Builders of small machines with vertical screw or belt axes need a stepper motor with a holding brake, so that the load stays up when the power fails or the stop button is pressed. They buy one or a few at a time from dealers. Dealers stock the same motor without a brake, in larger numbers, and want to add or replace a brake with hand tools and without opening the motor.

The motor bolts to existing NEMA 23 mounts, with M4 socket screws driven from behind the flange. It runs from the customer's own current-controlled driver, unipolar at 3 A or bipolar at 2.2 A. It works indoors, in dry air at 0 to 40 °C.

We have a machine shop, a winding room and an assembly bench. Regular suppliers do castings, forgings, pressings, mouldings, sintered parts, extrusions, sheet metal, circuit boards and plating.

| Need | Target or limit |
|---|---|
| Volume with brake | 3,000 a year |
| Works cost with brake | €85 |
| Step | 1.8° |
| Torque | 0.82 N m running, 1.1 N m holding |
| Top speed | 2,950 rpm at 75 V |
| Driver supply | 24 to 75 V |
| Brake, power off | 3.3 N m static |
| Brake supply | 24 V ±10%, released within 300 ms |
| Brake released | half of the time; on busy axes longer |
| Flange | 56 mm square, holes on a 47.14 mm square, pilot 38.1 × 1.5 mm |
| Output shaft | 6.35 mm, round, 20.6 mm beyond the mounting face |
| Shaft load | 71 N radial, 5 mm from the end; 10 N axial |
| Length behind mounting face | 105 mm at most |
| Width | 65 mm at most; leads up to 45 mm above the axis |
| Mass | 1.4 kg at most |

# The design

**What has to hold the load**

Three torques matter. The motor must move the axis with 0.82 N m and stand with 1.1 N m; the brake must hold 3.3 N m with no current at all. The brake therefore sizes the rear half of the machine and everything between the friction faces and the shaft. A new brake will also slip well above its rating, so the torque path has to survive the slip torque.

A brake ahead of the flange is out: the shaft projects only 20.6 mm, and the brake I arrive at takes 38.1 mm with its mounting. I extend the shaft 15.5 mm through the rear of the motor and bolt the brake there. The plain motor is then the same product without the rear parts, and a dealer can add a brake without opening it.

**Two hundred steps in a 56 mm frame**

A rotor with magnet poles on its rim needs 100 poles for 200 steps. On a 32.36 mm rotor each would be 1.02 mm wide, too narrow for a useful magnet. I use a hybrid: two steel rotor halves of 50 teeth, half a tooth pitch apart, with one ring magnet between them. Eight stator poles stand 45° apart, which is 6.25 tooth pitches. The quarter pitch left over is the 1.8° step.

The torque comes from a small air gap, 0.07 mm. The tie screws can't centre the bells: M3 in 3.4 mm holes allows 0.2 mm of offset. Each bell instead has a turned register of 32.48 mm that enters the stator's honed 32.5 mm bore. With register play, seat position, seat play, bearing and two run-outs all one way, the rotor sits 0.018 + 0.010 + 0.011 + 0.003 + 0.005 + 0.005 = 0.052 mm off centre. The least gap is 0.063 mm, so unloaded it still runs free.

The stator is 67 sheets of 0.5 mm electrical steel and each rotor half is 27. At these counts only a progressive die makes sense. Interlocks hold the sheets together, and two index holes let one rotor sheet serve both halves, because turning a half over shifts it by half a pitch. The bells are die-cast A380, turned where they locate. The plain motor shares these tools, which the cost aim needs.

The shaft runs in two shielded 608 bearings, 40.5 mm apart between centres. The 71 N load acts 22.1 mm ahead of the front bearing's middle, so that bearing carries 71 × 62.6 / 40.5 = 110 N. Against a dynamic rating of about 3.3 kN, its life isn't the limit. At the step to the front journal the shaft sees 71 × 17.8 N mm, or 50 MPa; tripled for the sharp corner, 150 MPa is still under the 240 MPa or so that 303 stands in fatigue. A wave washer preloads both bearings with 30 N, so a 10 N push doesn't shift the rotor. A picked shim takes up the height of the stack.

Each pole carries two strands of 20 turns in 0.475 mm wire, needle-wound over moulded insulators of glass-filled nylon. The eight winding ends go to pins, and a ring-shaped FR4 board joins them into two centre-tapped phases. Six leads then suit both kinds of driver.

**Closing without power, opening on a weak supply**

A permanent-magnet brake is compact, but its coil must cancel the magnet closely. Between 26.4 V at 20 °C and 21.6 V at 120 °C, my 52 ohm coil would carry anything from 0.51 to 0.30 A. A spring brake only needs enough current, so I take springs.

With the lining's least friction of 0.38 at a mean radius of 20.2 mm, one friction face would need 3,300 / (0.38 × 20.2) = 430 N. That is more than I expect the hot magnet to pull once the lining has worn. Two faces need 215 N. I fit six springs of 44 N, 264 N in all. New, at a friction of 0.45, they hold 2 × 0.45 × 264 × 20.2 = 4.8 N m.

The springs sit outside the coil. Six 5.6 mm pockets take 12% of the outer pole's section; in the inner one they would take 37%. The body is 58 mm across. The mounting screws stand 33.3 mm from the axis with heads of 3.5 mm radius, so about 59.6 mm is the most that lets them pass.

From the motor backward come an aluminium adapter, a fixed plate, the friction disc, the armature and the coil body. Three posts set the running gap at 0.1 mm and guide the armature. Their length does the adjusting, so there is no adjuster to pay for or to set wrongly.

The disc floats on a steel hub of 17 teeth, module 0.8, turned and hobbed. Two flats on the rear shaft, 4.8 mm across, drive the hub. At the 4.8 N m slip torque, a round bar of only 4.8 mm would see 221 MPa in shear, or 383 MPa equivalent. The cold-drawn 303 shaft yields at 400 MPa and has more section than that: I estimate 280 MPa, or 308 MPa with the springs at their strongest.

At 3,000 a year the brake gets few tools of its own. The body is turned from free-cutting low-carbon steel, the two plates are laser-cut and ground, and the adapter is milled from 6061 bar. The posts are turned and the springs coiled. The disc core is stamped, then broached. The bobbin is moulded. Lining rings, bearings, magnet, wire, screws and plugs are bought.

**Leads, assembly and service**

Four motor leads rise through a snapped-on nylon cap and the two centre taps leave behind it. Resin in the outlet keeps a pull off the solder joints. The outlet's base sits in a dovetail of the rear bell, with no screw. The motor leads end in a six-way plug, the brake's two in a two-way plug.

The wound stator goes onto the rear bell over shim and wave washer. Rotor, front bell and four tie screws follow, and the magnet is magnetised in the closed motor. The adapter's screws enter the rear ends of the tie-screw threads. The hub slides on until it meets the ends of the flats, and a set screw locks it.

The brake is built as a unit. Its posts stand 1.8 mm above the free springs, so they guide the armature down. A splined mandrel centres the disc while three post screws draw everything together. The unit then slides over the adapter's pilot, and three M2.5 screws are driven through holes in the body with a 2 mm key. The same screws take it off for a new disc, which needs the mandrel again.

**Against the brief**

- Step: met, 1.8°.
- Flange, pilot and shaft: met, at 56 and 47.14 mm, 38.1 × 1.5 mm and 6.35 × 20.6 mm. M4 heads clear the bell by about 0.6 mm.
- Holding torque: to be tested in bipolar series, where I estimate 1.14 to 1.22 N m; missed unipolar, where I estimate 0.87 to 0.94 N m. A longer stack would raise it, but only about 0.13 kg is free for the steel and copper: does the buyer need the full 1.1 N m on unipolar drivers?
- Running torque, and 2,950 rpm at 75 V: to be tested, as is the low end of the supply. Unipolar, 0.87 N m of holding leaves running torque only 6%, so it may need the longer stack too.
- Brake torque: to be tested. On paper it is 3.4 N m with the least friction, springs 10% weak and 3% relaxed, and a worn disc. The margin is 3%, and friction at the posts and the spline can use it up if the brake closes on a turning shaft. That could drop a load, so the springs must be stronger and the coil wound with thicker wire to pull against them. Both have to be worked out together, and the shaft checked at the higher slip torque.
- Release at 21.6 V and within 300 ms: to be tested. Hot and at the 0.22 mm wear limit I estimate 290 N of pull against up to 282 N of springs. This is the tightest point of the design, and it leaves only 0.12 mm of wear from the nominal gap. The new coil must widen this margin against the stronger springs.
- Released time: half of the time at 24 V and 11 W, with the temperature to be tested. Busy axes need a controller that drops to 12 V after release, where the coil takes 2.8 W. On a fixed 24 V output that need is missed. A circuit in the brake's lead must therefore make the drop itself, also for the stronger coil, which will take more watts; it adds cost and mustn't delay the brake's closing.
- Shaft load: met by bearings and shaft, 71 N and 10 N. With every fit at its limit, 0.011 mm of air gap is left for deflection; bending, bearing play and the magnet's side pull have to be worked out against it, then tested.
- Length: met, 91.9 mm of 105 mm.
- Width: met, 58.3 mm at the brake and 64.5 mm from its underside to the outlet's top, of 65 mm; leads reach 40.2 mm above the axis, of 45 mm.
- Mass: met. My aim is 1.15 kg; the sum of the pieces is about 1.27 kg, a tenth over that aim but under 1.4 kg.
- Surroundings: shields on the bearings, paint on the stack and zinc on the brake's plates and body suit dry air; the friction tracks are bare. The stack is open at the side, so this isn't a motor for wet places. Running at 40 °C is to be tested.
- Hand-tool fitting: met by the bolt-on brake, with 1.5, 2 and 2.5 mm keys.
- Volume: not shown. The shared motor tools suit 3,000 a year, but winding and assembly hours have to be worked out.
- Cost: not costed; parts, tools and labour have to be added up against the €85. The shared tools, turned and laser-cut brake parts, bought linings and fixed gap serve it.

One more open point: the disc needs play to float, so the shaft can turn about 0.8° in the spline before the brake holds it. Play at the hub's flats and at the armature's posts adds up to 0.7° and 0.5° under full load, about 2° in all. That is more than a step: may the buyer's axis sag that far?

The model that follows still has the 44 N springs, the 52 ohm coil and a plain brake lead. I won't release it until all three are put right and both questions are settled with the buyer.

design.py (build123d, millimetres) builds the pieces and their assembly, and ends with product, the parts list, where each made piece names the folder of its shop programs. Its other words: bodies: what moves as one, the first standing still; joins: how the copies of a body hold; joints: a tree, each at 0 in the pose drawn; after: joints that move first; flexible: thin and springy; stops: copies that meet at the end of a range; springs: their two ends; cables: drawn only; order: each copy with the way it comes from, and how far; show: about six seconds of the product at work; stands: false if it is held, hung or bolted down; mounted: what a wall, door or bench holds; in_place: wound, tied or threaded where it sits; yearly: how many are made in a year; spec: the ratings, loads, sizes and flows of such a product; drives: what moves each axis; tools: tool points with their payload; tolerances: datums, sizes and fits that matter, by piece. Part 1 of 2:

FILE: design.py
"""Size 23 hybrid stepper motor, 1.8 degrees a step, with a 24 V spring-applied holding brake.

Pieces are drawn with z along the shaft and y up. Stations are measured from the mounting face toward the brake.
"""
import functools
import math

from build123d import *


# ---------------------------------------------------------------- frame and flange (NEMA 23)
FRAME, FLANGE_T, FLANGE_R = 56, 5, 4.5
MOUNT_PITCH, MOUNT_D = 47.14, 4.5
PILOT_D, PILOT_H = 38.1, 1.5
PILOT_GROOVE_D, PILOT_GROOVE_DEPTH = 41.4, 0.4
RECESS_IN, RECESS_OUT, RECESS_DEPTH, RECESS_RIB = 11.3, 15.8, 0.6, 4
OPENING_D, LOBE_W, LOBE_TIP = 8, 3.4, 5.2
RELIEF_SPAN, RELIEF_R, SHOULDER_R = 39, 4, 3
TIE_PITCH = (MOUNT_PITCH, 31.3)
MOTOR_L, FRONT_BELL_L = 53.8, 10
M3, M3_CORE, M3_CLEAR, M3_SINK = 3, 2.5, 3.4, 6.5
M25, M25_CORE, M25_CLEAR, M25_SINK = 2.5, 2.05, 2.9, 5.9  # sunk below the face that the adapter covers

# ---------------------------------------------------------------- laminated stacks
# The dies count the sheets by the strip's measured thickness, so that each stack is within half a sheet of its height.
SHEET, STATOR_COUNT, ROTOR_COUNT = 0.5, 67, 27
STATOR_L = STATOR_COUNT * SHEET
STATOR_END = FRONT_BELL_L + STATOR_L
STATOR_INSET = 0.4
BORE_D, AIR_GAP = 32.5, 0.07  # honed bore and ground rotor
ROTOR_D = BORE_D - 2 * AIR_GAP
POLES, POLE_TEETH, ROTOR_TEETH = 8, 6, 50  # 200 full steps a turn
TOOTH_PITCH = 360 / ROTOR_TEETH
GROOVE_W, STATOR_GROOVE, ROTOR_GROOVE = 1.25, 0.7, 1  # gaps between the teeth
POLE_W, SHOE_BACK, SHOE_FLAT, SHOE_TIP, SLOT_MOUTH, YOKE = 5.6, 18.1, 4.6, 17.7, 2, 24.5
SLOT_R = 0.4
LOCK_D, LOCK_H, ROTOR_LOCK_R, ROTOR_LOCKS = 2, 0.25, 11, 4  # half-sheared interlocks
LOCK_PITCH = TIE_PITCH[::-1]
MAGNET_D, MAGNET_BORE, MAGNET_T = 30, 10.2, 2.5
ROTOR_HALF = ROTOR_COUNT * SHEET
ROTOR_L = 2 * ROTOR_HALF + MAGNET_T
ROTOR_BORE = 10
# Two index holes lie a quarter of a pitch beside a groove: a half that is turned over on them stands half a pitch on
INDEX_D, INDEX_R, INDEX_ANGLE = 3, 10, 6.25 * TOOTH_PITCH

# ---------------------------------------------------------------- shaft and bearings (608)
SHAFT_D, SHAFT_FRONT, SHAFT_REAR = 6.35, 20.6, 15.5
SHAFT_END = MOTOR_L + SHAFT_REAR
CORE_D = ROTOR_BORE + 0.02  # press fit in the rotor halves
BEARING_BORE, BEARING_D, BEARING_W = 8, 22, 7
JOURNAL_D = BEARING_BORE + 0.004  # middle of k5, a press fit in the 608 bearings
INNER_RING_D, SHIELD_IN, SHIELD_OUT, BALL_D, BALL_CIRCLE = 12.5, 13, 19, 4, 15
# The front bearing and the rotor stop on a collar, the rear bearing on the end of the core
SHAFT_COLLAR_D, SHAFT_COLLAR_L, UNDERCUT_W, UNDERCUT_DEPTH = 11.6, 1.7, 0.5, 0.15
FRONT_BEARING_AT, REAR_BEARING_AT = FRONT_BELL_L - BEARING_W, STATOR_END
ROTOR_AT = FRONT_BELL_L + SHAFT_COLLAR_L
JOURNAL_FROM, JOURNAL_TO = FRONT_BEARING_AT - 0.8, REAR_BEARING_AT + BEARING_W + 0.5
CENTRE_D, CENTRE_PILOT, CENTRE_DEPTH = 3.2, 1.5, 3
FLAT_ACROSS, FLAT_L, END_CHAMFER = 4.8, 10, 1  # two flats drive the brake's hub, which stops on their ends
WAVE_D, WAVE_BORE, WAVE_T, WAVE_H, WAVES = 21.6, 17.8, 0.3, 0.9, 3  # 1.45 high when free, 30 N as fitted
SHIM_BORE, SHIM_D, SHIM_T = 15, 21, 0.5  # DIN 988, picked from 0.1 to 1 thick to suit the stator's gauged height
LEAD_IN = 0.3

# ---------------------------------------------------------------- die-cast bells
REAR_BELL_L = MOTOR_L - STATOR_END
STOCK, DRAFT_OUT, DRAFT_IN, CAST_R = 0.5, 1.5, 3, 0.8
ROOM, ROOM_R, FRONT_FLOOR, REAR_FLOOR = 25, 2, 2.5, 2.3  # octagonal room for the coils
REGISTER_D, REGISTER_H, REGISTER_UNDERCUT = BORE_D - 0.02, 1.3, 0.3  # enters the stator's bore
BOSS_D, CORED_SEAT_D = 33.3, 21.4  # as cast
FRONT_RELIEF_D, FRONT_RELIEF_AT = 18.5, 1.2
REAR_SEAT = MOTOR_L - REAR_BEARING_AT - BEARING_W - WAVE_H - SHIM_T
REAR_HOLE_D, REAR_RECESS_D, REAR_RECESS_DEPTH = 10, 54, 0.2  # under the adapter
NOTCH_TOP, NOTCH_FOOT, NOTCH_LOW = 21.2, 23.2, 24.4  # dovetail for the outlet

# ---------------------------------------------------------------- insulators, coils and board
LINER, LINER_PLAY, LINER_L = 1.1, 0.1, 16.5
INSULATOR_OUT, INSULATOR_IN, INSULATOR_PLATE, INSULATOR_H = 24.5, 17.5, 0.8, 4.5
CHEEK_W, CHEEK_TOP_W, WRAP_AT = 12.4, 7.4, 3  # the wire is wrapped on the pins between the cheek's shoulders and the board
PIN_D, PIN_L, PIN_GRIP, PIN_PRESS, PIN_BOSS_D, PIN_X, PIN_Y = 0.8, 5.5, 2.4, 0.04, 2.3, 18.1, 4.9
PEG_D, PEG_R, PEG_H, PEG_FOOT_D, PEG_PLAY = 1.2, 24.9, 2.2, 2, 0.3  # guide the crossovers in front, and the board behind
COIL_IN, COIL_OUT = SHOE_BACK + LINER_PLAY + LINER, YOKE - LINER_PLAY - LINER
# A pole's 40 wires lie 7 to a layer, 3.1 high in six layers; their copper is 47% of the coil's side and 37% of its half slot.
WIRE_D, COIL_SIDE, COIL_END, NEEDLE_LANE = 0.52, 4.2, 3.5, 1.8  # 0.475 wire, over its enamel
COIL_CORE = POLE_W + 2 * (LINER_PLAY + LINER)
PHASE_POLES = {"A": (2, 4, 6, 0), "B": (5, 7, 1, 3)}  # as they are wound; each strand starts and ends on a pin
PINS = [(poles[end], side) for poles in PHASE_POLES.values() for end in (0, -1) for side in (1, -1)]
BOARD_AT, BOARD_T = STATOR_END + INSULATOR_H, 1
BOARD_OUT, BOARD_D, BOARD_BORE, TAB_W, TAB_TOP = 24.2, 49.8, 34.8, 17.8, 32.4
PIN_HOLE, LEAD_HOLE = 1, 1
LEAD_D, LEAD_PITCH, LEAD_PAD, TAP_PAD = 1.5, 5, 27.5, 30.8
LEAD_PADS = {"orange": (1.5 * LEAD_PITCH, LEAD_PAD), "white": (LEAD_PITCH, TAP_PAD), "blue": (0.5 * LEAD_PITCH, LEAD_PAD),
             "red": (-0.5 * LEAD_PITCH, LEAD_PAD), "black": (-LEAD_PITCH, TAP_PAD), "yellow": (-1.5 * LEAD_PITCH, LEAD_PAD)}
TAP_PADS, LEAD_POTTING_H = (LEAD_PADS["white"], LEAD_PADS["black"]), 7
LEAD_AT = BOARD_AT + BOARD_T + LEAD_D / 2

# ---------------------------------------------------------------- lead outlet
OUTLET_W, OUTLET_FRONT, OUTLET_L, OUTLET_FOOT, OUTLET_SEAM, OUTLET_TOP = 22.6, 0.8, 10, 28.1, 33, 35.5
OUTLET_PLAY, OUTLET_WALL, OUTLET_DRAFT = 0.1, 1.1, 0.6
OUTLET_AT = STATOR_END + OUTLET_PLAY
OUTLET_ROOM_W, OUTLET_ROOM_L, OUTLET_ROOM_AT = 18.3, 5.1, OUTLET_FRONT + OUTLET_WALL
WINDOW_LOW, WINDOW_TOP, WINDOW_L, ROOM_CORNER = 28.8, 30.3, 3.7, 0.4
HOOK_T, HOOK_W, BARB, BARB_H, HOOK_AT = 0.65, 1.7, 0.35, 1, OUTLET_ROOM_AT + ROOM_CORNER
LEAD_WAY, LEAD_FLARE, LEAD_LAND = LEAD_D + 0.1, 2.9, 0.5
SCALLOPS, SCALLOP_D, SCALLOP_PITCH, SCALLOP_DEPTH = 6, 1.5, 2.4, 0.5
FLUTE_X, FLUTE_W, FLUTE_DEPTH = 7.8, 0.9, 0.3
SIDE_STEP, SIDE_STEP_TOP, SIDE_STEP_END, NICK_W, NICK_L = 0.3, 31.5, 8.6, 1.3, 1.3

# ---------------------------------------------------------------- brake
ADAPTER_H, ADAPTER_T, ADAPTER_R = 50, 5, 1.2
COUNTERBORE_D, COUNTERBORE_DEPTH = 6, 3.3  # for ISO 4762 M3
ADAPTER_BORE, SPIGOT_D, SPIGOT_H = 7.4, REAR_HOLE_D - 0.04, 1.8
HUB_ROOM_D, HUB_ROOM_FLOOR = 18, 3.5
BRAKE_D, BRAKE_CIRCLE, POST_CIRCLE, BODY_L, BODY_CHAMFER = 58, 50, 51, 23, 0.5
PLATE_T, PLATE_SLOT, EDGE_R = 3.8, 2.9, 0.8
PLATE_BORE, PLATE_PILOT_H, PILOT_LEAD_IN = 28, 3.5, 0.8  # the pilot enters before the disc meets the hub's teeth
PLATE_PILOT_D = PLATE_BORE - 0.3
DISC_D, LINING_BORE, CORE_T, LINING_T = 43.8, 37, 1, 0.7  # a lining with its bond line, as ground
DISC_T = CORE_T + 2 * LINING_T  # ground parallel after bonding, within 0.01
BRAKE_GAP = 0.1  # 0.06 to 0.14 with any disc, armature and posts; the disc is changed at 0.22
POST_D, POST_PLAY = 6, 0.2
POST_BORE, POST_SEAT_D, POST_SEAT_DEPTH, POST_FOOT_L = 2.7, 4.4, 3.3, 3  # each post stands in a seat of the body
POST_L, POST_FOOT_D = DISC_T + PLATE_T + BRAKE_GAP, POST_SEAT_D - 0.06
HEAD_NOTCH_FOOT, HEAD_NOTCH_MOUTH = 5.6, 10.5
BRAKE_BORE, COIL_GROOVE_IN, COIL_GROOVE_OUT, COIL_GROOVE_DEPTH = 13, 26, 42.8, 18
KEY_HOLE_D, POST_THREAD_DEPTH, POST_DRILL_DEPTH = 4.8, 11, 13
EXIT_W, EXIT_DEPTH, EXIT_AT, POTTING_PROUD = 7.5, 6.5, 3.5, 0.3
SPRING_D, SPRING_WIRE, SPRING_COILS, SPRING_FREE, POCKET_D, POCKET_DEPTH = 5.4, 1, 12, 21, 5.6, 16.5  # 6 x 44 N
SPRING_L = POCKET_DEPTH + BRAKE_GAP
BOBBIN_AT, BOBBIN_D, BOBBIN_BORE, BOBBIN_CORE, BOBBIN_CHEEK, BOBBIN_R = 0.7, 42.3, 26.2, 28.4, 1.1, 0.4
BOBBIN_L, BOBBIN_DRAFT = COIL_GROOVE_DEPTH - BOBBIN_AT, 0.6
WINDING_D, POTTING_AT = 41.9, 0.2  # room for 53 wires of 0.28 over the enamel in each of 26 nested layers
BRAKE_LEAD_D = 1.6
BRAKE_LEADS = ((-2.8, 11), (-1, 20))  # where each lead leaves the winding, and its lean
SPLINE_MODULE, SPLINE_TEETH, SPLINE_ANGLE, SPLINE_PLAY, SPLINE_L, SPLINE_CONE = 0.8, 17, 20, 0.05, 5.3, 1
HUB_L, HUB_PLAY, FLAT_PLAY, COLLAR_D, COLLAR_LEAD_IN, SET_SCREW_AT = 11.5, 0.02, 0.05, 11.5, 1.2, 8
SPLINE_D = SPLINE_MODULE * (SPLINE_TEETH + 2)
ARMATURE_BORE = SPLINE_D + 1  # clears the teeth wherever the rotor floats
SCREW_ANGLES, POST_ANGLES = (60, 180, 300), (20, 140, 260)
SPRING_ANGLES = (40, 110, 160, 230, 280, 350)  # three pairs, clear of the lead exit
PLATE_AT = MOTOR_L + ADAPTER_T
DISC_AT = PLATE_AT + PLATE_T
ARMATURE_AT = DISC_AT + DISC_T
BODY_AT = DISC_AT + POST_L
HUB_AT = SHAFT_END - FLAT_L
AXIS_HEIGHT = BRAKE_D / 2

# ---------------------------------------------------------------- bought screws and plugs
HEAD_D, HEAD_RIM = {M3: 5.5, M25: 4.7}, 0.4  # ISO 7046
HEAD_SUNK, HEAD_BURIED = ((sink - HEAD_D[d]) / 2 - HEAD_RIM for d, sink in ((M3, M3_SINK), (M25, M25_SINK)))
TIE_SCREW_L, ADAPTER_SCREW_L, POST_SCREW_L, BRAKE_SCREW_L, SET_SCREW_L = 48, 6, 20, 8, 3
PLUG_PITCH, PLUG_L, PLUG_H, PLUG_SOCKET = 2.5, 13, 4, 3


def polar(radius, angle):
    return radius * math.cos(math.radians(angle)), radius * math.sin(math.radians(angle))


def slope(angle):
    return math.tan(math.radians(angle))


def grid(pitch):
    return [(sx * pitch[0] / 2, sy * pitch[1] / 2) for sx, sy in ((1, 1), (-1, 1), (-1, -1), (1, -1))]


def on_circle(angles, circle=BRAKE_CIRCLE):
    return [polar(circle / 2, a) for a in angles]


def at_pole(pole, x, y):
    """A place beside the pole on +x, carried round to another pole."""
    return polar(math.hypot(x, y), pole * 360 / POLES + math.degrees(math.atan2(y, x)))


POST_PLACES = on_circle(POST_ANGLES, POST_CIRCLE)
PIN_PLACES = [at_pole(pole, PIN_X, side * PIN_Y) for pole, side in PINS]


def turned(points, rounded=None):
    """The half section of a round piece, from (radius, z) points; the one named as rounded gets a casting radius."""
    with BuildSketch(Plane.XZ) as section:
        Polygon(*points, align=None)
        if rounded:
            fillet(section.vertices().sort_by_distance(rounded)[0], CAST_R)
    return section.sketch


def ring(bore, outside, start, end, inner=0.0, outer=0.0):
    """The half section of a ring, with chamfers at its bore and its rim."""
    a, b = bore / 2, outside / 2
    points = [(a + inner, start), (b - outer, start), (b, start + outer), (b, end - outer),
              (b - outer, end), (a + inner, end), (a, end - inner), (a, start + inner)]
    return turned(list(dict.fromkeys(points)))


def frame_outline(height=FRAME, shoulder=SHOULDER_R, inset=0.0):
    """The motor's section: a square whose corners are relieved for the mounting screws."""
    span = RELIEF_SPAN - 2 * inset
    with BuildSketch() as outline:
        Rectangle(FRAME - 2 * inset, span)
        Rectangle(span, height - 2 * inset)
        fillet([v for v in outline.vertices() if max(abs(v.X), abs(v.Y)) > span / 2 + 1], shoulder - inset)
        fillet([v for v in outline.vertices() if max(abs(v.X), abs(v.Y)) < span / 2 + 0.01], RELIEF_R + inset)
    return outline.sketch


def octagon(apothem, corner=0.0):
    with BuildSketch() as outline:
        RegularPolygon(apothem, POLES, major_radius=False, rotation=180 / POLES)
        if corner:
            fillet(outline.vertices(), corner)
    return outline.sketch


def both_flanks(points):
    """Completes the outline of one winding slot from its half beside the pole on +x."""
    return [*points, *(polar(math.hypot(u, v), 360 / POLES - math.degrees(math.atan2(v, u))) for u, v in reversed(points))]


def slot_corner(apothem):
    return apothem, apothem * slope(180 / POLES)


# ================================================================ bells
def bell_blank(length):
    """The outside of a bell as cast, drafted from the parting line at its outer face."""
    parting = Plane.XY.offset(-STOCK)
    with BuildPart() as blank:
        extrude(parting * frame_outline(), amount=length + 2 * STOCK)
        draft(blank.faces().filter_by(Plane.XY, reverse=True), parting, DRAFT_OUT)
    return blank.part


def coil_room(length, floor):
    """The ring-shaped room in a bell, between its wall and its bearing boss."""
    top, tip = length + STOCK, length + REGISTER_H + STOCK
    with BuildPart() as room:
        extrude(Plane.XY.offset(top).rotated((180, 0, 0)) * octagon(ROOM, ROOM_R), amount=top - floor, taper=DRAFT_IN)
        revolve(bearing_boss(floor, tip), Axis.Z, mode=Mode.SUBTRACT)
        fillet(room.faces().sort_by(Axis.Z)[0].edges(), CAST_R)
    return room.part


def bearing_boss(floor, tip):
    return turned([(0, floor), (BOSS_D / 2 + (tip - floor) * slope(DRAFT_IN), floor), (BOSS_D / 2, tip), (0, tip)])


def cored_seat(seat, tip):
    """Half section of the bearing seat as cast, down to its shoulder."""
    return [(0, tip), (CORED_SEAT_D / 2, tip), (CORED_SEAT_D / 2 - (tip - seat - STOCK) * slope(DRAFT_IN), seat + STOCK)]


def machined_side(length, seat):
    """Half section of what the lathe takes off the stator side: rim, register and bearing seat."""
    tip, register, bore = length + REGISTER_H, REGISTER_D / 2, BEARING_D / 2
    return turned([(0, seat), (bore, seat), (bore, tip - LEAD_IN), (bore + LEAD_IN, tip), (register - LEAD_IN, tip),
                   (register, tip - LEAD_IN), (register, length - REGISTER_UNDERCUT), (register + 1, length - REGISTER_UNDERCUT),
                   (register + 1, length), (FRAME, length), (FRAME, tip + 1), (0, tip + 1)])


def lobed_opening():
    """The three-lobed hole round the shaft."""
    face = Plane.XY.offset(-PILOT_H)
    with BuildPart() as opening:
        with BuildSketch(face):
            Circle(OPENING_D / 2)
            with PolarLocations(LOBE_TIP / 2, 3, start_angle=30):
                RectangleRounded(LOBE_TIP, LOBE_W, 0.5)
        extrude(amount=PILOT_H + FRONT_RELIEF_AT)
        draft(opening.faces().filter_by(Plane.XY, reverse=True), face, DRAFT_IN)
    return opening.part


@functools.cache
def front_bell_casting():
    tip, pilot = FRONT_BELL_L + REGISTER_H + STOCK, PILOT_D / 2 + 0.3
    with BuildPart() as bell:
        with BuildSketch(Plane.XY.offset(-STOCK)):
            RectangleRounded(FRAME, FRAME, FLANGE_R)
        extrude(amount=FLANGE_T + STOCK, taper=DRAFT_OUT)
        add(bell_blank(FRONT_BELL_L))
        add(coil_room(FRONT_BELL_L, FRONT_FLOOR), mode=Mode.SUBTRACT)
        revolve(bearing_boss(FRONT_FLOOR, tip), Axis.Z)
        relief = [(FRONT_RELIEF_D / 2, FRONT_BEARING_AT + STOCK), (FRONT_RELIEF_D / 2 - 0.2, FRONT_RELIEF_AT), (0, FRONT_RELIEF_AT)]
        revolve(turned([*cored_seat(FRONT_BEARING_AT, tip), *relief], relief[1]), Axis.Z, mode=Mode.SUBTRACT)
        # the pilot, in a shallow run-out groove
        revolve(turned([(0, -STOCK), (PILOT_GROOVE_D / 2 + 0.2, -STOCK), (PILOT_GROOVE_D / 2 - 0.2, PILOT_GROOVE_DEPTH),
                        (0, PILOT_GROOVE_DEPTH)]), Axis.Z, mode=Mode.SUBTRACT)
        revolve(turned([(0, -PILOT_H), (pilot, -PILOT_H), (pilot + 0.1, PILOT_GROOVE_DEPTH), (0, PILOT_GROOVE_DEPTH)]), Axis.Z)
        with BuildSketch(Plane.XY.offset(-PILOT_H)) as recesses:
            Circle(RECESS_OUT)
            Circle(RECESS_IN, mode=Mode.SUBTRACT)
            with PolarLocations(RECESS_OUT, 3, start_angle=90):
                Rectangle(RECESS_OUT, RECESS_RIB, mode=Mode.SUBTRACT)
            fillet(recesses.vertices().filter_by(lambda v: abs(v.Y) > 1), CAST_R)
        extrude(amount=RECESS_DEPTH, taper=5, mode=Mode.SUBTRACT)
        add(lobed_opening(), mode=Mode.SUBTRACT)
    return bell.part


def make_front_bell():
    pilot = PILOT_D / 2
    with BuildPart() as bell:
        add(front_bell_casting())
        revolve(machined_side(FRONT_BELL_L, FRONT_BEARING_AT), Axis.Z, mode=Mode.SUBTRACT)
        revolve(turned([(pilot - LEAD_IN, -PILOT_H), (pilot, LEAD_IN - PILOT_H), (pilot, 0), (FRAME, 0), (FRAME, -PILOT_H)]),
                Axis.Z, mode=Mode.SUBTRACT)
        with Locations(Plane.XY.rotated((180, 0, 0))):
            with GridLocations(MOUNT_PITCH, MOUNT_PITCH, 2, 2):
                Hole(MOUNT_D / 2, FLANGE_T + 1)
            with GridLocations(*TIE_PITCH, 2, 2):
                CounterSinkHole(M3_CLEAR / 2, M3_SINK / 2, FRONT_BELL_L + 1, 90)
    return bell.part


def dovetail(low, top=FRAME / 2 + 1, play=0.0):
    """The outlet's seat in the rear bell: wider toward the axis, so that a pull on the leads can't lift it out."""
    half = lambda y: (NOTCH_FOOT + (NOTCH_TOP - NOTCH_FOOT) * (y - NOTCH_LOW) / (FRAME / 2 - NOTCH_LOW)) / 2 - play
    with BuildSketch() as outline:
        Polygon((-half(low), low), (half(low), low), (half(top), top), (-half(top), top), align=None)
        fillet(outline.vertices().group_by(Axis.Y)[0], CAST_R)
    return outline.sketch


@functools.cache
def rear_bell_casting():
    """Its rear face lies on z = 0, and +z points to the stator."""
    top, tip = REAR_BELL_L + STOCK, REAR_BELL_L + REGISTER_H + STOCK
    hole = REAR_HOLE_D / 2 - STOCK
    with BuildPart() as bell:
        add(bell_blank(REAR_BELL_L))
        add(coil_room(REAR_BELL_L, REAR_FLOOR), mode=Mode.SUBTRACT)
        extrude(Plane.XY.offset(top).rotated((0, 180, 0)) * dovetail(ROOM - 5), amount=top - REAR_FLOOR, taper=DRAFT_IN, mode=Mode.SUBTRACT)
        revolve(bearing_boss(REAR_FLOOR, tip), Axis.Z)
        seat = cored_seat(REAR_SEAT, tip)
        revolve(turned([*seat, (hole + 0.2, REAR_SEAT + STOCK), (hole, REAR_RECESS_DEPTH), (REAR_RECESS_D / 2 - 0.1, REAR_RECESS_DEPTH),
                        (REAR_RECESS_D / 2 + 0.1, -STOCK), (0, -STOCK)], seat[-1]), Axis.Z, mode=Mode.SUBTRACT)
    return bell.part


def make_rear_bell():
    with BuildPart() as bell:
        add(rear_bell_casting())
        revolve(machined_side(REAR_BELL_L, REAR_SEAT), Axis.Z, mode=Mode.SUBTRACT)
        split(bisect_by=Plane.XY)
        Hole(REAR_HOLE_D / 2)
        # tie screws enter these threads from the front, the adapter's screws from the rear
        with GridLocations(*TIE_PITCH, 2, 2):
            Hole(M3 / 2)
    return bell.part


# ================================================================ stator
def tooth_gaps():
    """Angles of the gaps between the teeth of all poles."""
    return [p * 360 / POLES + (k - (POLE_TEETH - 2) / 2) * TOOTH_PITCH for p in range(POLES) for k in range(POLE_TEETH - 1)]


def winding_slot():
    mouth = lambda r: polar(r, 180 / POLES - math.degrees(math.asin(SLOT_MOUTH / 2 / r)))
    points = both_flanks([mouth(BORE_D / 2 - 1), mouth(SHOE_TIP), (SHOE_BACK, SHOE_FLAT), (SHOE_BACK, POLE_W / 2), (YOKE, POLE_W / 2)])
    return [*points[:5], slot_corner(YOKE), *points[5:]]


@functools.cache
def stator_outline():
    with BuildSketch() as slot:
        Polygon(*winding_slot(), align=None)
        fillet(slot.vertices(), SLOT_R)
    with BuildSketch() as outline:
        add(frame_outline(inset=STATOR_INSET))
        Circle(BORE_D / 2, mode=Mode.SUBTRACT)
        with PolarLocations(0, POLES):
            add(slot.sketch, mode=Mode.SUBTRACT)
        with Locations(*(Location(polar(BORE_D / 2, a), a) for a in tooth_gaps())):
            SlotOverall(2 * STATOR_GROOVE, GROOVE_W, mode=Mode.SUBTRACT)
        with GridLocations(*TIE_PITCH, 2, 2):
            Circle(M3_CLEAR / 2, mode=Mode.SUBTRACT)
    return outline.sketch


def lamination(outline, locks, last):
    """Half-sheared pegs press into the pits of the next sheet; the last sheet of a stack has holes for them."""
    with BuildPart() as sheet:
        extrude(outline, amount=SHEET)
        with BuildSketch():
            with Locations(*locks):
                Circle(LOCK_D / 2)
        extrude(amount=SHEET if last else LOCK_H, mode=Mode.SUBTRACT)
        if not last:
            with BuildSketch(Plane.XY.offset(SHEET)):
                with Locations(*locks):
                    Circle(LOCK_D / 2 + 0.01)
            extrude(amount=LOCK_H)
    return sheet.part


def make_stator_lamination():
    return lamination(stator_outline(), grid(LOCK_PITCH), last=False)


def make_stator_end_lamination():
    return lamination(stator_outline(), grid(LOCK_PITCH), last=True)


def make_insulator():
    """Its plate lies on the stack at z = 0; eight liners reach half way down the slots."""
    half, back, yoke = POLE_W / 2 + LINER_PLAY, SHOE_BACK + LINER_PLAY, YOKE - LINER_PLAY
    inner = both_flanks([(INSULATOR_IN - 1, CHEEK_W / 2), (COIL_IN, CHEEK_W / 2), (COIL_IN, COIL_CORE / 2), (COIL_OUT, COIL_CORE / 2)])
    outer = both_flanks([(back, SHOE_FLAT), (back, half), (yoke, half)])
    ends = both_flanks([(COIL_IN, SHOE_FLAT)])
    with BuildSketch() as window:
        Polygon(*inner[:4], slot_corner(COIL_OUT), *inner[4:], align=None)
    with BuildSketch(Plane.XY.rotated((180, 0, 0))) as liner:
        Polygon(*outer[:3], slot_corner(yoke), *outer[3:], ends[1],
                *inner[5:3:-1], slot_corner(COIL_OUT), *inner[3:1:-1], ends[0], align=None)
        fillet([v for v in liner.vertices() if any(math.dist((v.X, v.Y), p) < 0.01 for p in outer[1:5])], SLOT_R + 0.2)
    one_liner = Solid.extrude_taper(liner.sketch.face(), (0, 0, -LINER_L), 0.5)
    with BuildPart() as insulator:
        with BuildSketch():
            add(octagon(INSULATOR_OUT))
            add(octagon(INSULATOR_IN), mode=Mode.SUBTRACT)
            with PolarLocations(0, POLES):
                add(window.sketch, mode=Mode.SUBTRACT)
        extrude(amount=INSULATOR_PLATE)
        top, rise = Plane.XY.offset(INSULATOR_PLATE), INSULATOR_H - INSULATOR_PLATE
        with BuildPart() as wall:
            extrude(top * octagon(INSULATOR_OUT), amount=rise, taper=1)
            loft([top * octagon(COIL_OUT), top.offset(rise) * octagon(COIL_OUT + rise * slope(1))], mode=Mode.SUBTRACT)
        for width, start, end in ((CHEEK_W, INSULATOR_PLATE, WRAP_AT), (CHEEK_TOP_W, WRAP_AT, INSULATOR_H)):
            with BuildSketch(Plane.XY.offset(start)):
                with PolarLocations((INSULATOR_IN + COIL_IN) / 2, POLES):
                    Rectangle(COIL_IN - INSULATOR_IN - 2 * (start - INSULATOR_PLATE) * slope(1), width)
            extrude(amount=end - start, taper=1)
        with PolarLocations(0, POLES):
            add(one_liner)
        with BuildSketch():
            with PolarLocations(PIN_X, POLES), GridLocations(1, 2 * PIN_Y, 1, 2):
                Circle(PIN_BOSS_D / 2)
        extrude(amount=WRAP_AT, taper=0.5)
        with Locations((0, 0, WRAP_AT)), PolarLocations(PIN_X, POLES), GridLocations(1, 2 * PIN_Y, 1, 2):
            Hole((PIN_D - PIN_PRESS) / 2, PIN_GRIP)
        for d, start, height, draft_angle in ((PEG_FOOT_D, 0, INSULATOR_H, 1), (PEG_D, INSULATOR_H, PEG_H, 3)):
            with BuildSketch(Plane.XY.offset(start)):
                with PolarLocations(PEG_R, POLES, start_angle=180 / POLES):
                    Circle(d / 2)
            extrude(amount=height, taper=draft_angle)
    return insulator.part


def make_terminal_pin():
    with BuildPart() as pin:
        revolve(ring(0, PIN_D, 0, PIN_L, outer=PIN_D / 4), Axis.Z)
    return pin.part


def make_pole_coil():
    """Two strands of 20 turns round the pole on +x, which leave the needle its lane; z = 0 is the stack's front face."""
    window, half = STATOR_L + 2 * INSULATOR_PLATE, 180 / POLES
    apex = NEEDLE_LANE / 2 / math.sin(math.radians(half))
    with BuildPart() as coil:
        with BuildSketch(Plane.YZ.offset(COIL_IN)):
            with Locations((0, STATOR_L / 2)):
                RectangleRounded(COIL_CORE + 2 * COIL_SIDE, window + 2 * COIL_END, COIL_SIDE - 0.1)
                Rectangle(COIL_CORE, window, mode=Mode.SUBTRACT)
        extrude(amount=COIL_OUT - COIL_IN)
        with BuildSketch():
            Polygon((apex, 0), (apex + YOKE, -YOKE * slope(half)), (apex + YOKE, YOKE * slope(half)), align=None)
        extrude(amount=2 * STATOR_L, both=True, mode=Mode.INTERSECT)
    return coil.part


def board_outline():
    with BuildSketch() as outline:
        add(octagon(BOARD_OUT))
        Circle(BOARD_D / 2, mode=Mode.INTERSECT)
        Rectangle(TAB_W, TAB_TOP, align=(Align.CENTER, Align.MIN))
        fillet(outline.vertices().group_by(Axis.Y)[-1], 1)
        Circle(BOARD_BORE / 2, mode=Mode.SUBTRACT)
        with PolarLocations(PEG_R, POLES, start_angle=180 / POLES):
            Circle((PEG_D + PEG_PLAY) / 2, mode=Mode.SUBTRACT)
    return outline.sketch


def make_connection_board():
    with BuildPart() as board:
        with BuildSketch():
            add(board_outline())
            with Locations(*PIN_PLACES):
                Circle(PIN_HOLE / 2, mode=Mode.SUBTRACT)
            with Locations(*LEAD_PADS.values()):
                Circle(LEAD_HOLE / 2, mode=Mode.SUBTRACT)
        extrude(amount=BOARD_T)
    return board.part


# ================================================================ lead outlet
def outlet_room(top=OUTLET_SEAM + 1):
    """The passage through the outlet, round the board's tab."""
    with BuildPart() as room:
        with BuildSketch(Plane.XZ.offset(-NOTCH_LOW)):
            with Locations((0, OUTLET_ROOM_AT + OUTLET_ROOM_L / 2)):
                RectangleRounded(OUTLET_ROOM_W, OUTLET_ROOM_L, ROOM_CORNER)
        extrude(amount=NOTCH_LOW - top, taper=-OUTLET_DRAFT)
    return room.part


def outlet_windows():
    """The two windows in which the cap's hooks catch."""
    with BuildPart() as windows:
        with BuildSketch(Plane.XY.offset(OUTLET_FRONT)):
            with Locations(*((s * (OUTLET_W + OUTLET_ROOM_W) / 4, (WINDOW_LOW + WINDOW_TOP) / 2) for s in (1, -1))):
                Rectangle((OUTLET_W - OUTLET_ROOM_W) / 2 + 0.6, WINDOW_TOP - WINDOW_LOW)
        extrude(amount=WINDOW_L, taper=DRAFT_IN)
    return windows.part


def outlet_front_marks():
    """Two upright flutes in the base's front, and a nick in each corner under the cap."""
    front, top = Plane.XY.offset(OUTLET_FRONT), OUTLET_SEAM + 0.5
    with BuildPart() as marks:
        for x, width, low, depth in ((FLUTE_X, FLUTE_W, WINDOW_LOW + 0.3, FLUTE_DEPTH), (OUTLET_W / 2, 2 * NICK_W, SIDE_STEP_TOP + 0.2, NICK_L)):
            with BuildSketch(front):
                with Locations((x, top), (-x, top)):
                    Rectangle(width, top - low, align=(Align.CENTER, Align.MAX))
            extrude(amount=depth, taper=DRAFT_IN)
    return marks.part


def make_outlet_base():
    front = Plane.XY.offset(OUTLET_FRONT)
    neck = front * dovetail(NOTCH_LOW + 2.5 * OUTLET_PLAY, WINDOW_LOW, 2 * OUTLET_PLAY)
    with BuildPart() as base:
        with BuildSketch(front):
            with Locations((0, OUTLET_FOOT)):
                Rectangle(OUTLET_W, OUTLET_SEAM - OUTLET_FOOT, align=(Align.CENTER, Align.MIN))
        extrude(amount=OUTLET_L - OUTLET_FRONT, taper=OUTLET_DRAFT)
        extrude(neck, amount=REAR_BELL_L - REAR_FLOOR - 1.5 * OUTLET_PLAY - OUTLET_FRONT, taper=DRAFT_IN)
        extrude(neck, amount=-OUTLET_FRONT)
        add(outlet_room(), mode=Mode.SUBTRACT)
        add(outlet_windows(), mode=Mode.SUBTRACT)
        add(outlet_front_marks(), mode=Mode.SUBTRACT)
        # a step runs along the top of each side and down its rear edge
        for low, end in ((SIDE_STEP_TOP, OUTLET_FRONT - 1), (OUTLET_FOOT - 1, SIDE_STEP_END)):
            with BuildSketch(Plane.XY.offset(OUTLET_L)):
                with Locations((0, low)), GridLocations(OUTLET_W + 2, 1, 2, 1):
                    Rectangle(2 * (1 + SIDE_STEP + 0.1), OUTLET_SEAM + 1 - low, align=(Align.CENTER, Align.MIN))
            extrude(amount=end - OUTLET_L, taper=OUTLET_DRAFT, mode=Mode.SUBTRACT)
        # the centre taps lie in two notches at the back
        with BuildSketch(Plane.XY.offset(OUTLET_L)):
            with Locations(*((x, OUTLET_SEAM) for x, _ in TAP_PADS)):
                SlotCenterToCenter(2 * (OUTLET_SEAM - TAP_PAD), LEAD_WAY + 2 * OUTLET_PLAY, rotation=90)
        extrude(amount=OUTLET_ROOM_L - OUTLET_L, taper=OUTLET_DRAFT, mode=Mode.SUBTRACT)
    return base.part


def make_lead_potting():
    # resin between the board's tab and the outlet's back wall keeps a pull on the leads off their solder joints
    face = Plane.XY.offset(BOARD_AT + BOARD_T - OUTLET_AT)
    with BuildPart() as potting:
        with BuildSketch(face):
            with Locations((0, TAB_TOP)):
                Rectangle(TAB_W, LEAD_POTTING_H, align=(Align.CENTER, Align.MAX))
        extrude(amount=OUTLET_ROOM_L)
        add(outlet_room(), mode=Mode.INTERSECT)
        with BuildSketch(face):
            with Locations(*TAP_PADS):
                Circle(LEAD_WAY / 2)
        extrude(amount=OUTLET_ROOM_L, mode=Mode.SUBTRACT)
        with BuildSketch(Plane.XZ.offset(LEAD_D / 2 - LEAD_PAD)):
            with Locations((0, LEAD_AT - OUTLET_AT)), GridLocations(LEAD_PITCH, 1, 4, 1):
                Circle(LEAD_WAY / 2)
        extrude(amount=-LEAD_POTTING_H, mode=Mode.SUBTRACT)
    return potting.part


def cap_holes():
    """Four flared holes that guide the leads and ease their bend."""
    depth, downward = OUTLET_TOP - OUTLET_SEAM, (Align.CENTER, Align.CENTER, Align.MIN)
    with BuildPart() as holes:
        with Locations(Plane.XZ.offset(-OUTLET_TOP)), Locations((0, LEAD_AT - OUTLET_AT)), GridLocations(LEAD_PITCH, 1, 4, 1):
            Cone(LEAD_FLARE / 2, LEAD_WAY / 2, depth - LEAD_LAND, align=downward)
            Cylinder(LEAD_WAY / 2, depth + LEAD_LAND, align=downward)
    return holes.part


def make_outlet_cap():
    parting, outside, catch = Plane.XY.offset(HOOK_AT), OUTLET_ROOM_W / 2, WINDOW_TOP - WINDOW_L * slope(DRAFT_IN)
    with BuildPart() as cap:
        with BuildSketch(parting) as lid:
            with Locations((0, OUTLET_SEAM)):
                Rectangle(OUTLET_W, OUTLET_TOP - OUTLET_SEAM, align=(Align.CENTER, Align.MIN))
            fillet(lid.vertices().group_by(Axis.Y)[-1], 0.5)
        extrude(amount=OUTLET_L - HOOK_AT, taper=OUTLET_DRAFT)
        extrude(lid.sketch, amount=OUTLET_FRONT - HOOK_AT)
        with BuildSketch(parting):
            Polygon((outside - HOOK_T, OUTLET_SEAM + 0.5), (outside - HOOK_T, catch - BARB_H), (outside - 0.1, catch - BARB_H),
                    (outside + BARB, catch - 0.2), (outside + BARB, catch), (outside, catch), (outside, OUTLET_SEAM + 0.5), align=None)
            mirror(about=Plane.YZ)
        extrude(amount=HOOK_W, dir=(0, 0, 1))
        with BuildSketch(Plane.XY.offset(OUTLET_FRONT)):
            with Locations((0, OUTLET_SEAM)), GridLocations(SCALLOP_PITCH, 1, SCALLOPS, 1):
                Circle(SCALLOP_D / 2)
        extrude(amount=SCALLOP_DEPTH, mode=Mode.SUBTRACT)
        add(cap_holes(), mode=Mode.SUBTRACT)
    return cap.part


# ================================================================ rotor
SHAFT_STEPS = [(SHAFT_D, -SHAFT_FRONT, JOURNAL_FROM), (JOURNAL_D, JOURNAL_FROM, FRONT_BELL_L), (SHAFT_COLLAR_D, FRONT_BELL_L, ROTOR_AT),
               (CORE_D, ROTOR_AT, REAR_BEARING_AT), (JOURNAL_D, REAR_BEARING_AT, JOURNAL_TO), (SHAFT_D, JOURNAL_TO, SHAFT_END)]


def centre_hole(face, way):
    """Half section of a 60 degree centre hole."""
    cone, pilot = (CENTRE_D - CENTRE_PILOT) / 2 / slope(30), CENTRE_PILOT / 2
    return turned([(0, face), (CENTRE_D / 2, face), (pilot, face + way * cone), (pilot, face + way * CENTRE_DEPTH),
                   (0, face + way * (CENTRE_DEPTH + pilot / slope(59)))])


def make_shaft():
    with BuildPart() as shaft:
        for d, start, end in SHAFT_STEPS:
            with Locations((0, 0, start)):
                Cylinder(d / 2, end - start, align=(Align.CENTER, Align.CENTER, Align.MIN))
        rims = [f.outer_wire().edge() for f in shaft.faces().filter_by(Plane.XY).sort_by(Axis.Z)]
        chamfer(rims[:-1], LEAD_IN)
        chamfer(shaft.faces().sort_by(Axis.Z)[-1].edges(), END_CHAMFER)
        revolve(ring(CORE_D - 2 * UNDERCUT_DEPTH, FRAME, ROTOR_AT, ROTOR_AT + UNDERCUT_W), Axis.Z, mode=Mode.SUBTRACT)
        revolve(centre_hole(-SHAFT_FRONT, 1), Axis.Z, mode=Mode.SUBTRACT)
        revolve(centre_hole(SHAFT_END, -1), Axis.Z, mode=Mode.SUBTRACT)
        with Locations((0, 0, SHAFT_END - FLAT_L)), GridLocations(1, FLAT_ACROSS + SHAFT_D, 1, 2):
            Box(SHAFT_D, SHAFT_D, FLAT_L, align=(Align.CENTER, Align.CENTER, Align.MIN), mode=Mode.SUBTRACT)
    return shaft.part


ROTOR_LOCK_PLACES = [polar(ROTOR_LOCK_R, k * 360 / ROTOR_LOCKS) for k in range(ROTOR_LOCKS)]
INDEX_PLACES = [polar(side * INDEX_R, INDEX_ANGLE) for side in (1, -1)]


@functools.cache
def rotor_outline():
    with BuildSketch() as outline:
        Circle(ROTOR_D / 2)
        with PolarLocations(ROTOR_D / 2, ROTOR_TEETH):
            SlotOverall(2 * ROTOR_GROOVE, GROOVE_W, mode=Mode.SUBTRACT)
        Circle(ROTOR_BORE / 2, mode=Mode.SUBTRACT)
        with Locations(*INDEX_PLACES):
            Circle(INDEX_D / 2, mode=Mode.SUBTRACT)
    return outline.sketch


def make_rotor_lamination():
    return lamination(rotor_outline(), ROTOR_LOCK_PLACES, last=False)


def make_rotor_end_lamination():
    return lamination(rotor_outline(), ROTOR_LOCK_PLACES, last=True)


def make_rotor_magnet():
    with BuildPart() as magnet:
        revolve(ring(MAGNET_BORE, MAGNET_D, 0, MAGNET_T, 0.2, 0.2), Axis.Z)
    return magnet.part


def make_bearing_inner_ring():
    with BuildPart() as inner:
        revolve(ring(BEARING_BORE, INNER_RING_D, 0, BEARING_W, inner=LEAD_IN), Axis.Z)
        with Locations((0, 0, BEARING_W / 2)):
            Torus(BALL_CIRCLE / 2, BALL_D / 2 + 0.03, mode=Mode.SUBTRACT)  # raceway
    return inner.part


def make_bearing_outer_ring():
    with BuildPart() as outer:
        revolve(ring(SHIELD_OUT, BEARING_D, 0, BEARING_W, outer=LEAD_IN), Axis.Z)
        revolve(ring(SHIELD_IN, SHIELD_OUT, LEAD_IN, BEARING_W - LEAD_IN), Axis.Z)  # cage and shields
        with Locations((0, 0, BEARING_W / 2)):
            Torus(BALL_CIRCLE / 2, BALL_D / 2)  # the row of balls
    return outer.part


def make_wave_washer():
    rise = lambda a: (WAVE_H - WAVE_T) / 2 * (1 + math.cos(math.radians(WAVES * a)))
    rim = lambda d: Edge.make_spline([(*polar(d / 2, a), rise(a)) for a in range(0, 360, 10)], periodic=True)
    with BuildPart() as washer:
        extrude(Face.make_surface_from_curves(rim(WAVE_BORE), rim(WAVE_D)), amount=WAVE_T, dir=(0, 0, 1))
    return washer.part


def make_shim():
    with BuildPart() as shim:
        revolve(ring(SHIM_BORE, SHIM_D, 0, SHIM_T), Axis.Z)
    return shim.part


# ================================================================ brake
def adapter_outline():
    return frame_outline(ADAPTER_H, ADAPTER_R)


def make_adapter_plate():
    with BuildPart() as adapter:
        extrude(adapter_outline(), amount=ADAPTER_T)
        spigot, pilot, back = SPIGOT_D / 2, PLATE_PILOT_D / 2, ADAPTER_T + PLATE_PILOT_H
        revolve(turned([(0, -SPIGOT_H), (spigot - LEAD_IN, -SPIGOT_H), (spigot, LEAD_IN - SPIGOT_H), (spigot, 0), (0, 0)]), Axis.Z)
        revolve(turned([(0, ADAPTER_T), (pilot, ADAPTER_T), (pilot, back - PILOT_LEAD_IN), (pilot - PILOT_LEAD_IN, back), (0, back)]), Axis.Z)
        with Locations((0, 0, back)):
            CounterBoreHole(ADAPTER_BORE / 2, HUB_ROOM_D / 2, back - HUB_ROOM_FLOOR)
        with Locations(Plane.XY.offset(ADAPTER_T)):
            with GridLocations(*TIE_PITCH, 2, 2):
                CounterBoreHole(M3_CLEAR / 2, COUNTERBORE_D / 2, COUNTERBORE_DEPTH, ADAPTER_T)
            with Locations(*on_circle(SCREW_ANGLES)):
                Hole(M25 / 2)
    return adapter.part


def notched_disc(bore, notches):
    """A brake plate with (angle, width at the foot, width at the rim) notches whose round feet lie on the screw circle."""
    foot, rim = BRAKE_CIRCLE / 2, BRAKE_D / 2
    with BuildSketch() as outline:
        Circle(rim)
        for angle, narrow, wide in notches:
            flare = math.degrees(math.atan2((wide - narrow) / 2, rim - foot))
            u, v = polar(narrow / 2, 90 + flare)
            du, dv = polar(rim - foot + 3, flare)
            with Locations(Location(polar(foot, angle), angle)):
                Circle(narrow / 2, mode=Mode.SUBTRACT)
                Polygon((u, -v), (u + du, -v - dv), (u + du, v + dv), (u, v), align=None, mode=Mode.SUBTRACT)
        corners = [v for v in outline.vertices() if math.hypot(v.X, v.Y) > rim - 0.01 and abs(v.Y) > 0.01]
        fillet(corners, EDGE_R)
        Circle(bore / 2, mode=Mode.SUBTRACT)
    return outline.sketch


def fixed_plate_outline():
    return notched_disc(PLATE_BORE, [(a, PLATE_SLOT, PLATE_SLOT + 0.5) for a in SCREW_ANGLES])


def make_fixed_plate():
    with BuildPart() as plate:
        extrude(fixed_plate_outline(), amount=PLATE_T)
        with Locations(*(Pos(p) * Rot(180, 0, 0) for p in POST_PLACES)):
            CounterSinkHole(M25_CLEAR / 2, M25_SINK / 2, PLATE_T, 90)
    return plate.part


def armature_outline():
    guides = [(a, POST_D + POST_PLAY, POST_D + POST_PLAY) for a in POST_ANGLES]
    return notched_disc(ARMATURE_BORE, guides + [(a, HEAD_NOTCH_FOOT, HEAD_NOTCH_MOUTH) for a in SCREW_ANGLES])


def make_armature():
    with BuildPart() as armature:
        extrude(armature_outline(), amount=PLATE_T)
    return armature.part


def spline_outline(root, tip, play=0.0):
    """Involute teeth between two radii, each flank grown by play; a tooth lies on +x."""
    pitch = SPLINE_MODULE * SPLINE_TEETH / 2
    base = pitch * math.cos(math.radians(SPLINE_ANGLE))
    involute = lambda r: math.tan(a := math.acos(min(base / r, 1))) - a
    half = lambda r: math.degrees(math.pi / 2 / SPLINE_TEETH + play / pitch + involute(pitch) - involute(r))
    with BuildSketch() as outline:
        with BuildLine():
            for k in range(SPLINE_TEETH):
                at, step = k * 360 / SPLINE_TEETH, 360 / SPLINE_TEETH
                for side in (-1, 1):
                    Line(polar(root, at + side * half(base)), polar(base, at + side * half(base)))
                    ThreePointArc(*(polar(r, at + side * half(r)) for r in (base, (base + tip) / 2, tip)))
                ThreePointArc(polar(tip, at - half(tip)), polar(tip, at), polar(tip, at + half(tip)))
                ThreePointArc(polar(root, at + half(base)), polar(root, at + step / 2), polar(root, at + step - half(base)))
        make_face()
    return outline.sketch


def hub_bore():
    """Fits the rear shaft and its two flats."""
    with BuildSketch() as outline:
        Circle((SHAFT_D + HUB_PLAY) / 2)
        Rectangle(2 * SHAFT_D, FLAT_ACROSS + FLAT_PLAY, mode=Mode.INTERSECT)
    return outline.sketch


def make_brake_hub():
    """The collar's nose picks up the disc, and the cone at the end of the teeth leads it onto them."""
    collar, tip, cone_end = COLLAR_D / 2, SPLINE_D / 2, SPLINE_L + SPLINE_CONE
    rim = tip + 0.1
    with BuildPart() as hub:
        extrude(spline_outline(tip - 2.25 * SPLINE_MODULE, tip), amount=cone_end)
        revolve(turned([(0, 0), (tip - LEAD_IN, 0), (rim, rim - tip + LEAD_IN), (rim, cone_end - SPLINE_CONE * (rim - collar) / (tip - collar)),
                        (collar, cone_end), (0, cone_end)]), Axis.Z, mode=Mode.INTERSECT)
        revolve(turned([(0, cone_end), (collar, cone_end), (collar, HUB_L - COLLAR_LEAD_IN), (collar - COLLAR_LEAD_IN, HUB_L), (0, HUB_L)]), Axis.Z)
        extrude(hub_bore(), amount=HUB_L, mode=Mode.SUBTRACT)
        with BuildSketch(Plane((0, 0, SET_SCREW_AT), z_dir=(0, 1, 0))):
            Circle(M3 / 2)
        extrude(amount=COLLAR_D, mode=Mode.SUBTRACT)
    return hub.part


def disc_spline():
    return spline_outline(SPLINE_D / 2 - 1.8 * SPLINE_MODULE, SPLINE_D / 2 + 0.15, SPLINE_PLAY)


def make_disc_core():
    with BuildPart() as core:
        with BuildSketch():
            Circle(DISC_D / 2)
            add(disc_spline(), mode=Mode.SUBTRACT)
        extrude(amount=CORE_T)
    return core.part


def make_brake_lining():
    with BuildPart() as lining:
        revolve(ring(LINING_BORE, DISC_D, 0, LINING_T), Axis.Z)
    return lining.part


def make_spacer_post():
    """z = 0 lies against the fixed plate; the shoulder stands on the pole face, and the foot in its seat."""
    bore, rim, foot, end = POST_BORE / 2, POST_D / 2, POST_FOOT_D / 2, POST_L + POST_FOOT_L
    with BuildPart() as post:
        revolve(turned([(bore, 0), (rim - LEAD_IN, 0), (rim, LEAD_IN), (rim, POST_L), (foot, POST_L), (foot, end - LEAD_IN),
                        (foot - LEAD_IN, end), (bore, end)]), Axis.Z)
    return post.part


def make_brake_spring():
    with BuildPart() as spring:
        revolve(ring(SPRING_D - 2 * SPRING_WIRE, SPRING_D, 0, SPRING_L), Axis.Z)
    return spring.part


def lead_exit(reach):
    with BuildSketch() as outline:
        with Locations((0, WINDING_D / 2)):
            Rectangle(EXIT_W, BRAKE_D / 2, align=(Align.CENTER, Align.MIN))
        Circle(reach, mode=Mode.INTERSECT)
    return outline.sketch


def make_brake_body():
    with BuildPart() as body:
        revolve(ring(BRAKE_BORE, BRAKE_D, 0, BODY_L, BODY_CHAMFER, BODY_CHAMFER), Axis.Z)
        revolve(ring(COIL_GROOVE_IN, COIL_GROOVE_OUT, 0, COIL_GROOVE_DEPTH), Axis.Z, mode=Mode.SUBTRACT)
        extrude(lead_exit(BRAKE_D / 2 + 1), amount=EXIT_DEPTH, mode=Mode.SUBTRACT)
        with Locations(*on_circle(SCREW_ANGLES)):
            Hole(KEY_HOLE_D / 2)
        with Locations(*(Pos(p) * Rot(180, 0, 0) for p in on_circle(SPRING_ANGLES))):
            Hole(POCKET_D / 2, POCKET_DEPTH)
        with Locations(*(Pos(p) * Rot(180, 0, 0) for p in POST_PLACES)):
            CounterSinkHole(POST_SEAT_D / 2, POST_SEAT_D / 2 + LEAD_IN, POST_SEAT_DEPTH, 90)
            Hole(M25 / 2, POST_THREAD_DEPTH)
            Hole(M25_CORE / 2, POST_DRILL_DEPTH)
    return body.part


def make_bobbin():
    bore, core, rim = BOBBIN_BORE / 2, BOBBIN_CORE / 2, BOBBIN_D / 2
    flare, thin = BOBBIN_L / 2 * slope(BOBBIN_DRAFT), BOBBIN_CHEEK - (rim - core) * slope(BOBBIN_DRAFT)
    half = [(bore + flare, 0), (rim, 0), (rim, thin), (core, BOBBIN_CHEEK)]
    with BuildPart() as bobbin:
        revolve(turned([(bore, BOBBIN_L / 2), *half, *((r, BOBBIN_L - z) for r, z in reversed(half))]), Axis.Z)
        fillet(bobbin.edges().filter_by(GeomType.CIRCLE).filter_by(lambda e: abs(e.radius - core) < 0.01), BOBBIN_R)
    return bobbin.part


def make_brake_coil():
    with BuildPart() as coil:
        revolve(ring(BOBBIN_CORE, WINDING_D, BOBBIN_CHEEK, BOBBIN_L - BOBBIN_CHEEK, inner=BOBBIN_R), Axis.Z)
    return coil.part


def brake_lead_start(x, lean):
    """Where a brake lead leaves the winding, and which way."""
    return (x, math.sqrt((WINDING_D / 2) ** 2 - x * x), EXIT_AT), (*polar(1, 90 - lean), 0)

def make_coil_potting():
    with BuildPart() as potting:
        revolve(ring(COIL_GROOVE_IN, COIL_GROOVE_OUT, POTTING_AT, BOBBIN_AT), Axis.Z)
        revolve(ring(BOBBIN_D, COIL_GROOVE_OUT, BOBBIN_AT, COIL_GROOVE_DEPTH), Axis.Z)
        revolve(ring(WINDING_D, BOBBIN_D, BOBBIN_AT + BOBBIN_CHEEK, COIL_GROOVE_DEPTH - BOBBIN_CHEEK), Axis.Z)
        with BuildSketch(Plane.XY.offset(POTTING_AT)):
            add(lead_exit(BRAKE_D / 2 + POTTING_PROUD))
            Circle(COIL_GROOVE_OUT / 2 - 0.2, mode=Mode.SUBTRACT)
        extrude(amount=EXIT_DEPTH - POTTING_AT)
        for lead in BRAKE_LEADS:
            start, way = brake_lead_start(*lead)
            with BuildSketch(Plane(start, z_dir=way).offset(-1)):
                Circle(BRAKE_LEAD_D / 2 + 0.05)
            extrude(amount=BRAKE_D / 4, mode=Mode.SUBTRACT)
    return potting.part


# ================================================================ bought screws and plugs
def cross_head_screw(d, length):
    """ISO 7046; the top of the head lies on z = 0."""
    head, size = HEAD_D[d] / 2, d / M3
    with BuildPart() as screw:
        revolve(turned([(0, 0), (0, -length), (d / 2 - 0.3, -length), (d / 2, 0.3 - length), (d / 2, d / 2 - head - HEAD_RIM),
                        (head, -HEAD_RIM), (head, 0)]), Axis.Z)
        for plane in (Plane.XZ, Plane.YZ):
            with BuildSketch(plane):
                Polygon(*((size * u, size * v) for u, v in ((-1.55, 0), (-0.45, -1.7), (0.45, -1.7), (1.55, 0))), align=None)
            extrude(amount=0.35 * size, both=True, mode=Mode.SUBTRACT)
        with BuildSketch():
            Rectangle(1.4 * size, 1.4 * size, rotation=45)
        extrude(amount=-1.4 * size, taper=8, mode=Mode.SUBTRACT)
    return screw.part


def make_tie_screw():
    return cross_head_screw(M3, TIE_SCREW_L)


def make_post_screw():
    return cross_head_screw(M25, POST_SCREW_L)


def cap_screw(d, length, head, key):
    """ISO 4762; the underside of the head lies on z = 0."""
    with BuildPart() as screw:
        revolve(turned([(0, -length), (d / 2 - LEAD_IN, -length), (d / 2, LEAD_IN - length), (d / 2, 0),
                        (head / 2, 0), (head / 2, 0.9 * d), (head / 2 - 0.08 * d, d), (0, d)]), Axis.Z)
        with BuildSketch(Plane.XY.offset(d)):
            RegularPolygon(key / 2, 6, major_radius=False)
        extrude(amount=-0.55 * d, mode=Mode.SUBTRACT)
    return screw.part


def make_adapter_screw():
    return cap_screw(M3, ADAPTER_SCREW_L, head=5.5, key=2.5)


def make_brake_screw():
    return cap_screw(M25, BRAKE_SCREW_L, head=4.5, key=2)


def make_set_screw():
    """ISO 4026 M3."""
    with BuildPart() as screw:
        revolve(turned([(0, -SET_SCREW_L), (M3 / 2 - 0.35, -SET_SCREW_L), (M3 / 2, 0.35 - SET_SCREW_L), (M3 / 2, 0), (0, 0)]), Axis.Z)
        with BuildSketch():
            RegularPolygon(0.75, 6, major_radius=False)
        extrude(amount=-1.2, mode=Mode.SUBTRACT)
    return screw.part


def plug(ways):
    """A keyed crimp housing that lies on z = 0; the leads enter at x = 0 and the contacts open at +x."""
    with BuildPart() as housing:
        Box(PLUG_L, (ways + 0.4) * PLUG_PITCH, PLUG_H, align=(Align.MIN, Align.CENTER, Align.MIN))
        with Locations((PLUG_L, 0, PLUG_H)), GridLocations(1, (ways - 0.4) * PLUG_PITCH, 1, 2):
            Box(PLUG_L / 2, 0.8, 0.8, align=(Align.MAX, Align.CENTER, Align.MIN))  # keys
        with BuildSketch(Plane.XZ):
            Polygon((PLUG_L - 5, PLUG_H), (PLUG_L - 2, PLUG_H), (PLUG_L - 5, PLUG_H + 0.8), align=None)  # latch ramp
        extrude(amount=0.9, both=True)
        with BuildSketch(Plane.YZ):
            with Locations((0, PLUG_H / 2)), GridLocations(PLUG_PITCH, 1, ways, 1):
                Rectangle(1.8, 2.2)
        extrude(amount=PLUG_SOCKET, mode=Mode.SUBTRACT)
        with BuildSketch(Plane.YZ.offset(PLUG_L)):
            with Locations((0, PLUG_H / 2)), GridLocations(PLUG_PITCH, 1, ways, 1):
                Rectangle(1, 1)
        extrude(amount=-2 * PLUG_SOCKET, mode=Mode.SUBTRACT)
    return housing.part


def make_motor_plug():
    return plug(6)


def make_brake_plug():
    return plug(2)


# ================================================================ places
MOTOR = Plane((0, 0, AXIS_HEIGHT), x_dir=(-1, 0, 0), z_dir=(0, 1, 0))
FLIP = Rot(0, 180, 0)
REARWARD, FORWARD, UP = [0, 1, 0], [0, -1, 0], [0, 0, 1]


def at(station, x=0.0, y=0.0):
    return MOTOR.location * Pos(x, y, station)


def point(station, x=0.0, y=0.0):
    return list(at(station, x, y).position)


LANE_ANGLE, DROP_X, PLUG_RUN, BEND_R = 150, -32, 60, 4.9
LANES = {name: (k - 1.5) * PLUG_PITCH for k, name in enumerate(("orange", "blue", "red", "yellow", "white", "black"))}
BRAKE_LANES = (6.5 * PLUG_PITCH, 5.5 * PLUG_PITCH)
ALONG, ACROSS = Vector(polar(1, LANE_ANGLE)), Vector(polar(1, LANE_ANGLE - 90))


def lane_point(lane, x, height):
    """The point of a lane at x, and at a height above the motor's axis."""
    return Vector(0, LEAD_AT, AXIS_HEIGHT + height) + ACROSS * lane + ALONG * ((x - ACROSS.X * lane) / ALONG.X)


def plug_place(lane):
    return Location(Vector(0, LEAD_AT) + ACROSS * lane + ALONG * PLUG_RUN, (0, 0, LANE_ANGLE))


def cable(d, finish, corners, radius):
    """A cable through its corners, with all bends rounded."""
    corners = [*map(Vector, corners)]
    runs = [(b - a).normalized() for a, b in zip(corners, corners[1:])]
    through = [(corners[0], runs[0])]
    for corner, into, out in zip(corners[1:], runs, runs[1:]):
        half = into.get_angle(out) / 2
        crown = corner + (out - into).normalized() * radius * (1 / math.cos(math.radians(half)) - 1)
        tangent = radius * slope(half)
        through += [(corner - into * tangent, into), (crown, (into + out).normalized()), (corner + out * tangent, out)]
    through.append((corners[-1], runs[-1]))
    return {"d": d, "finish": finish, "through": [["frame", list(p), list(t)] for p, t in through]}


def lead(d, finish, corners, lane):
    """A lead through its corners, down its lane and into its plug."""
    end = plug_place(lane).position + ALONG * PLUG_SOCKET + Vector(0, 0, PLUG_H / 2)
    return cable(d, finish, [*corners, lane_point(lane, DROP_X, 10), lane_point(lane, DROP_X, PLUG_H / 2 - AXIS_HEIGHT), end], BEND_R)
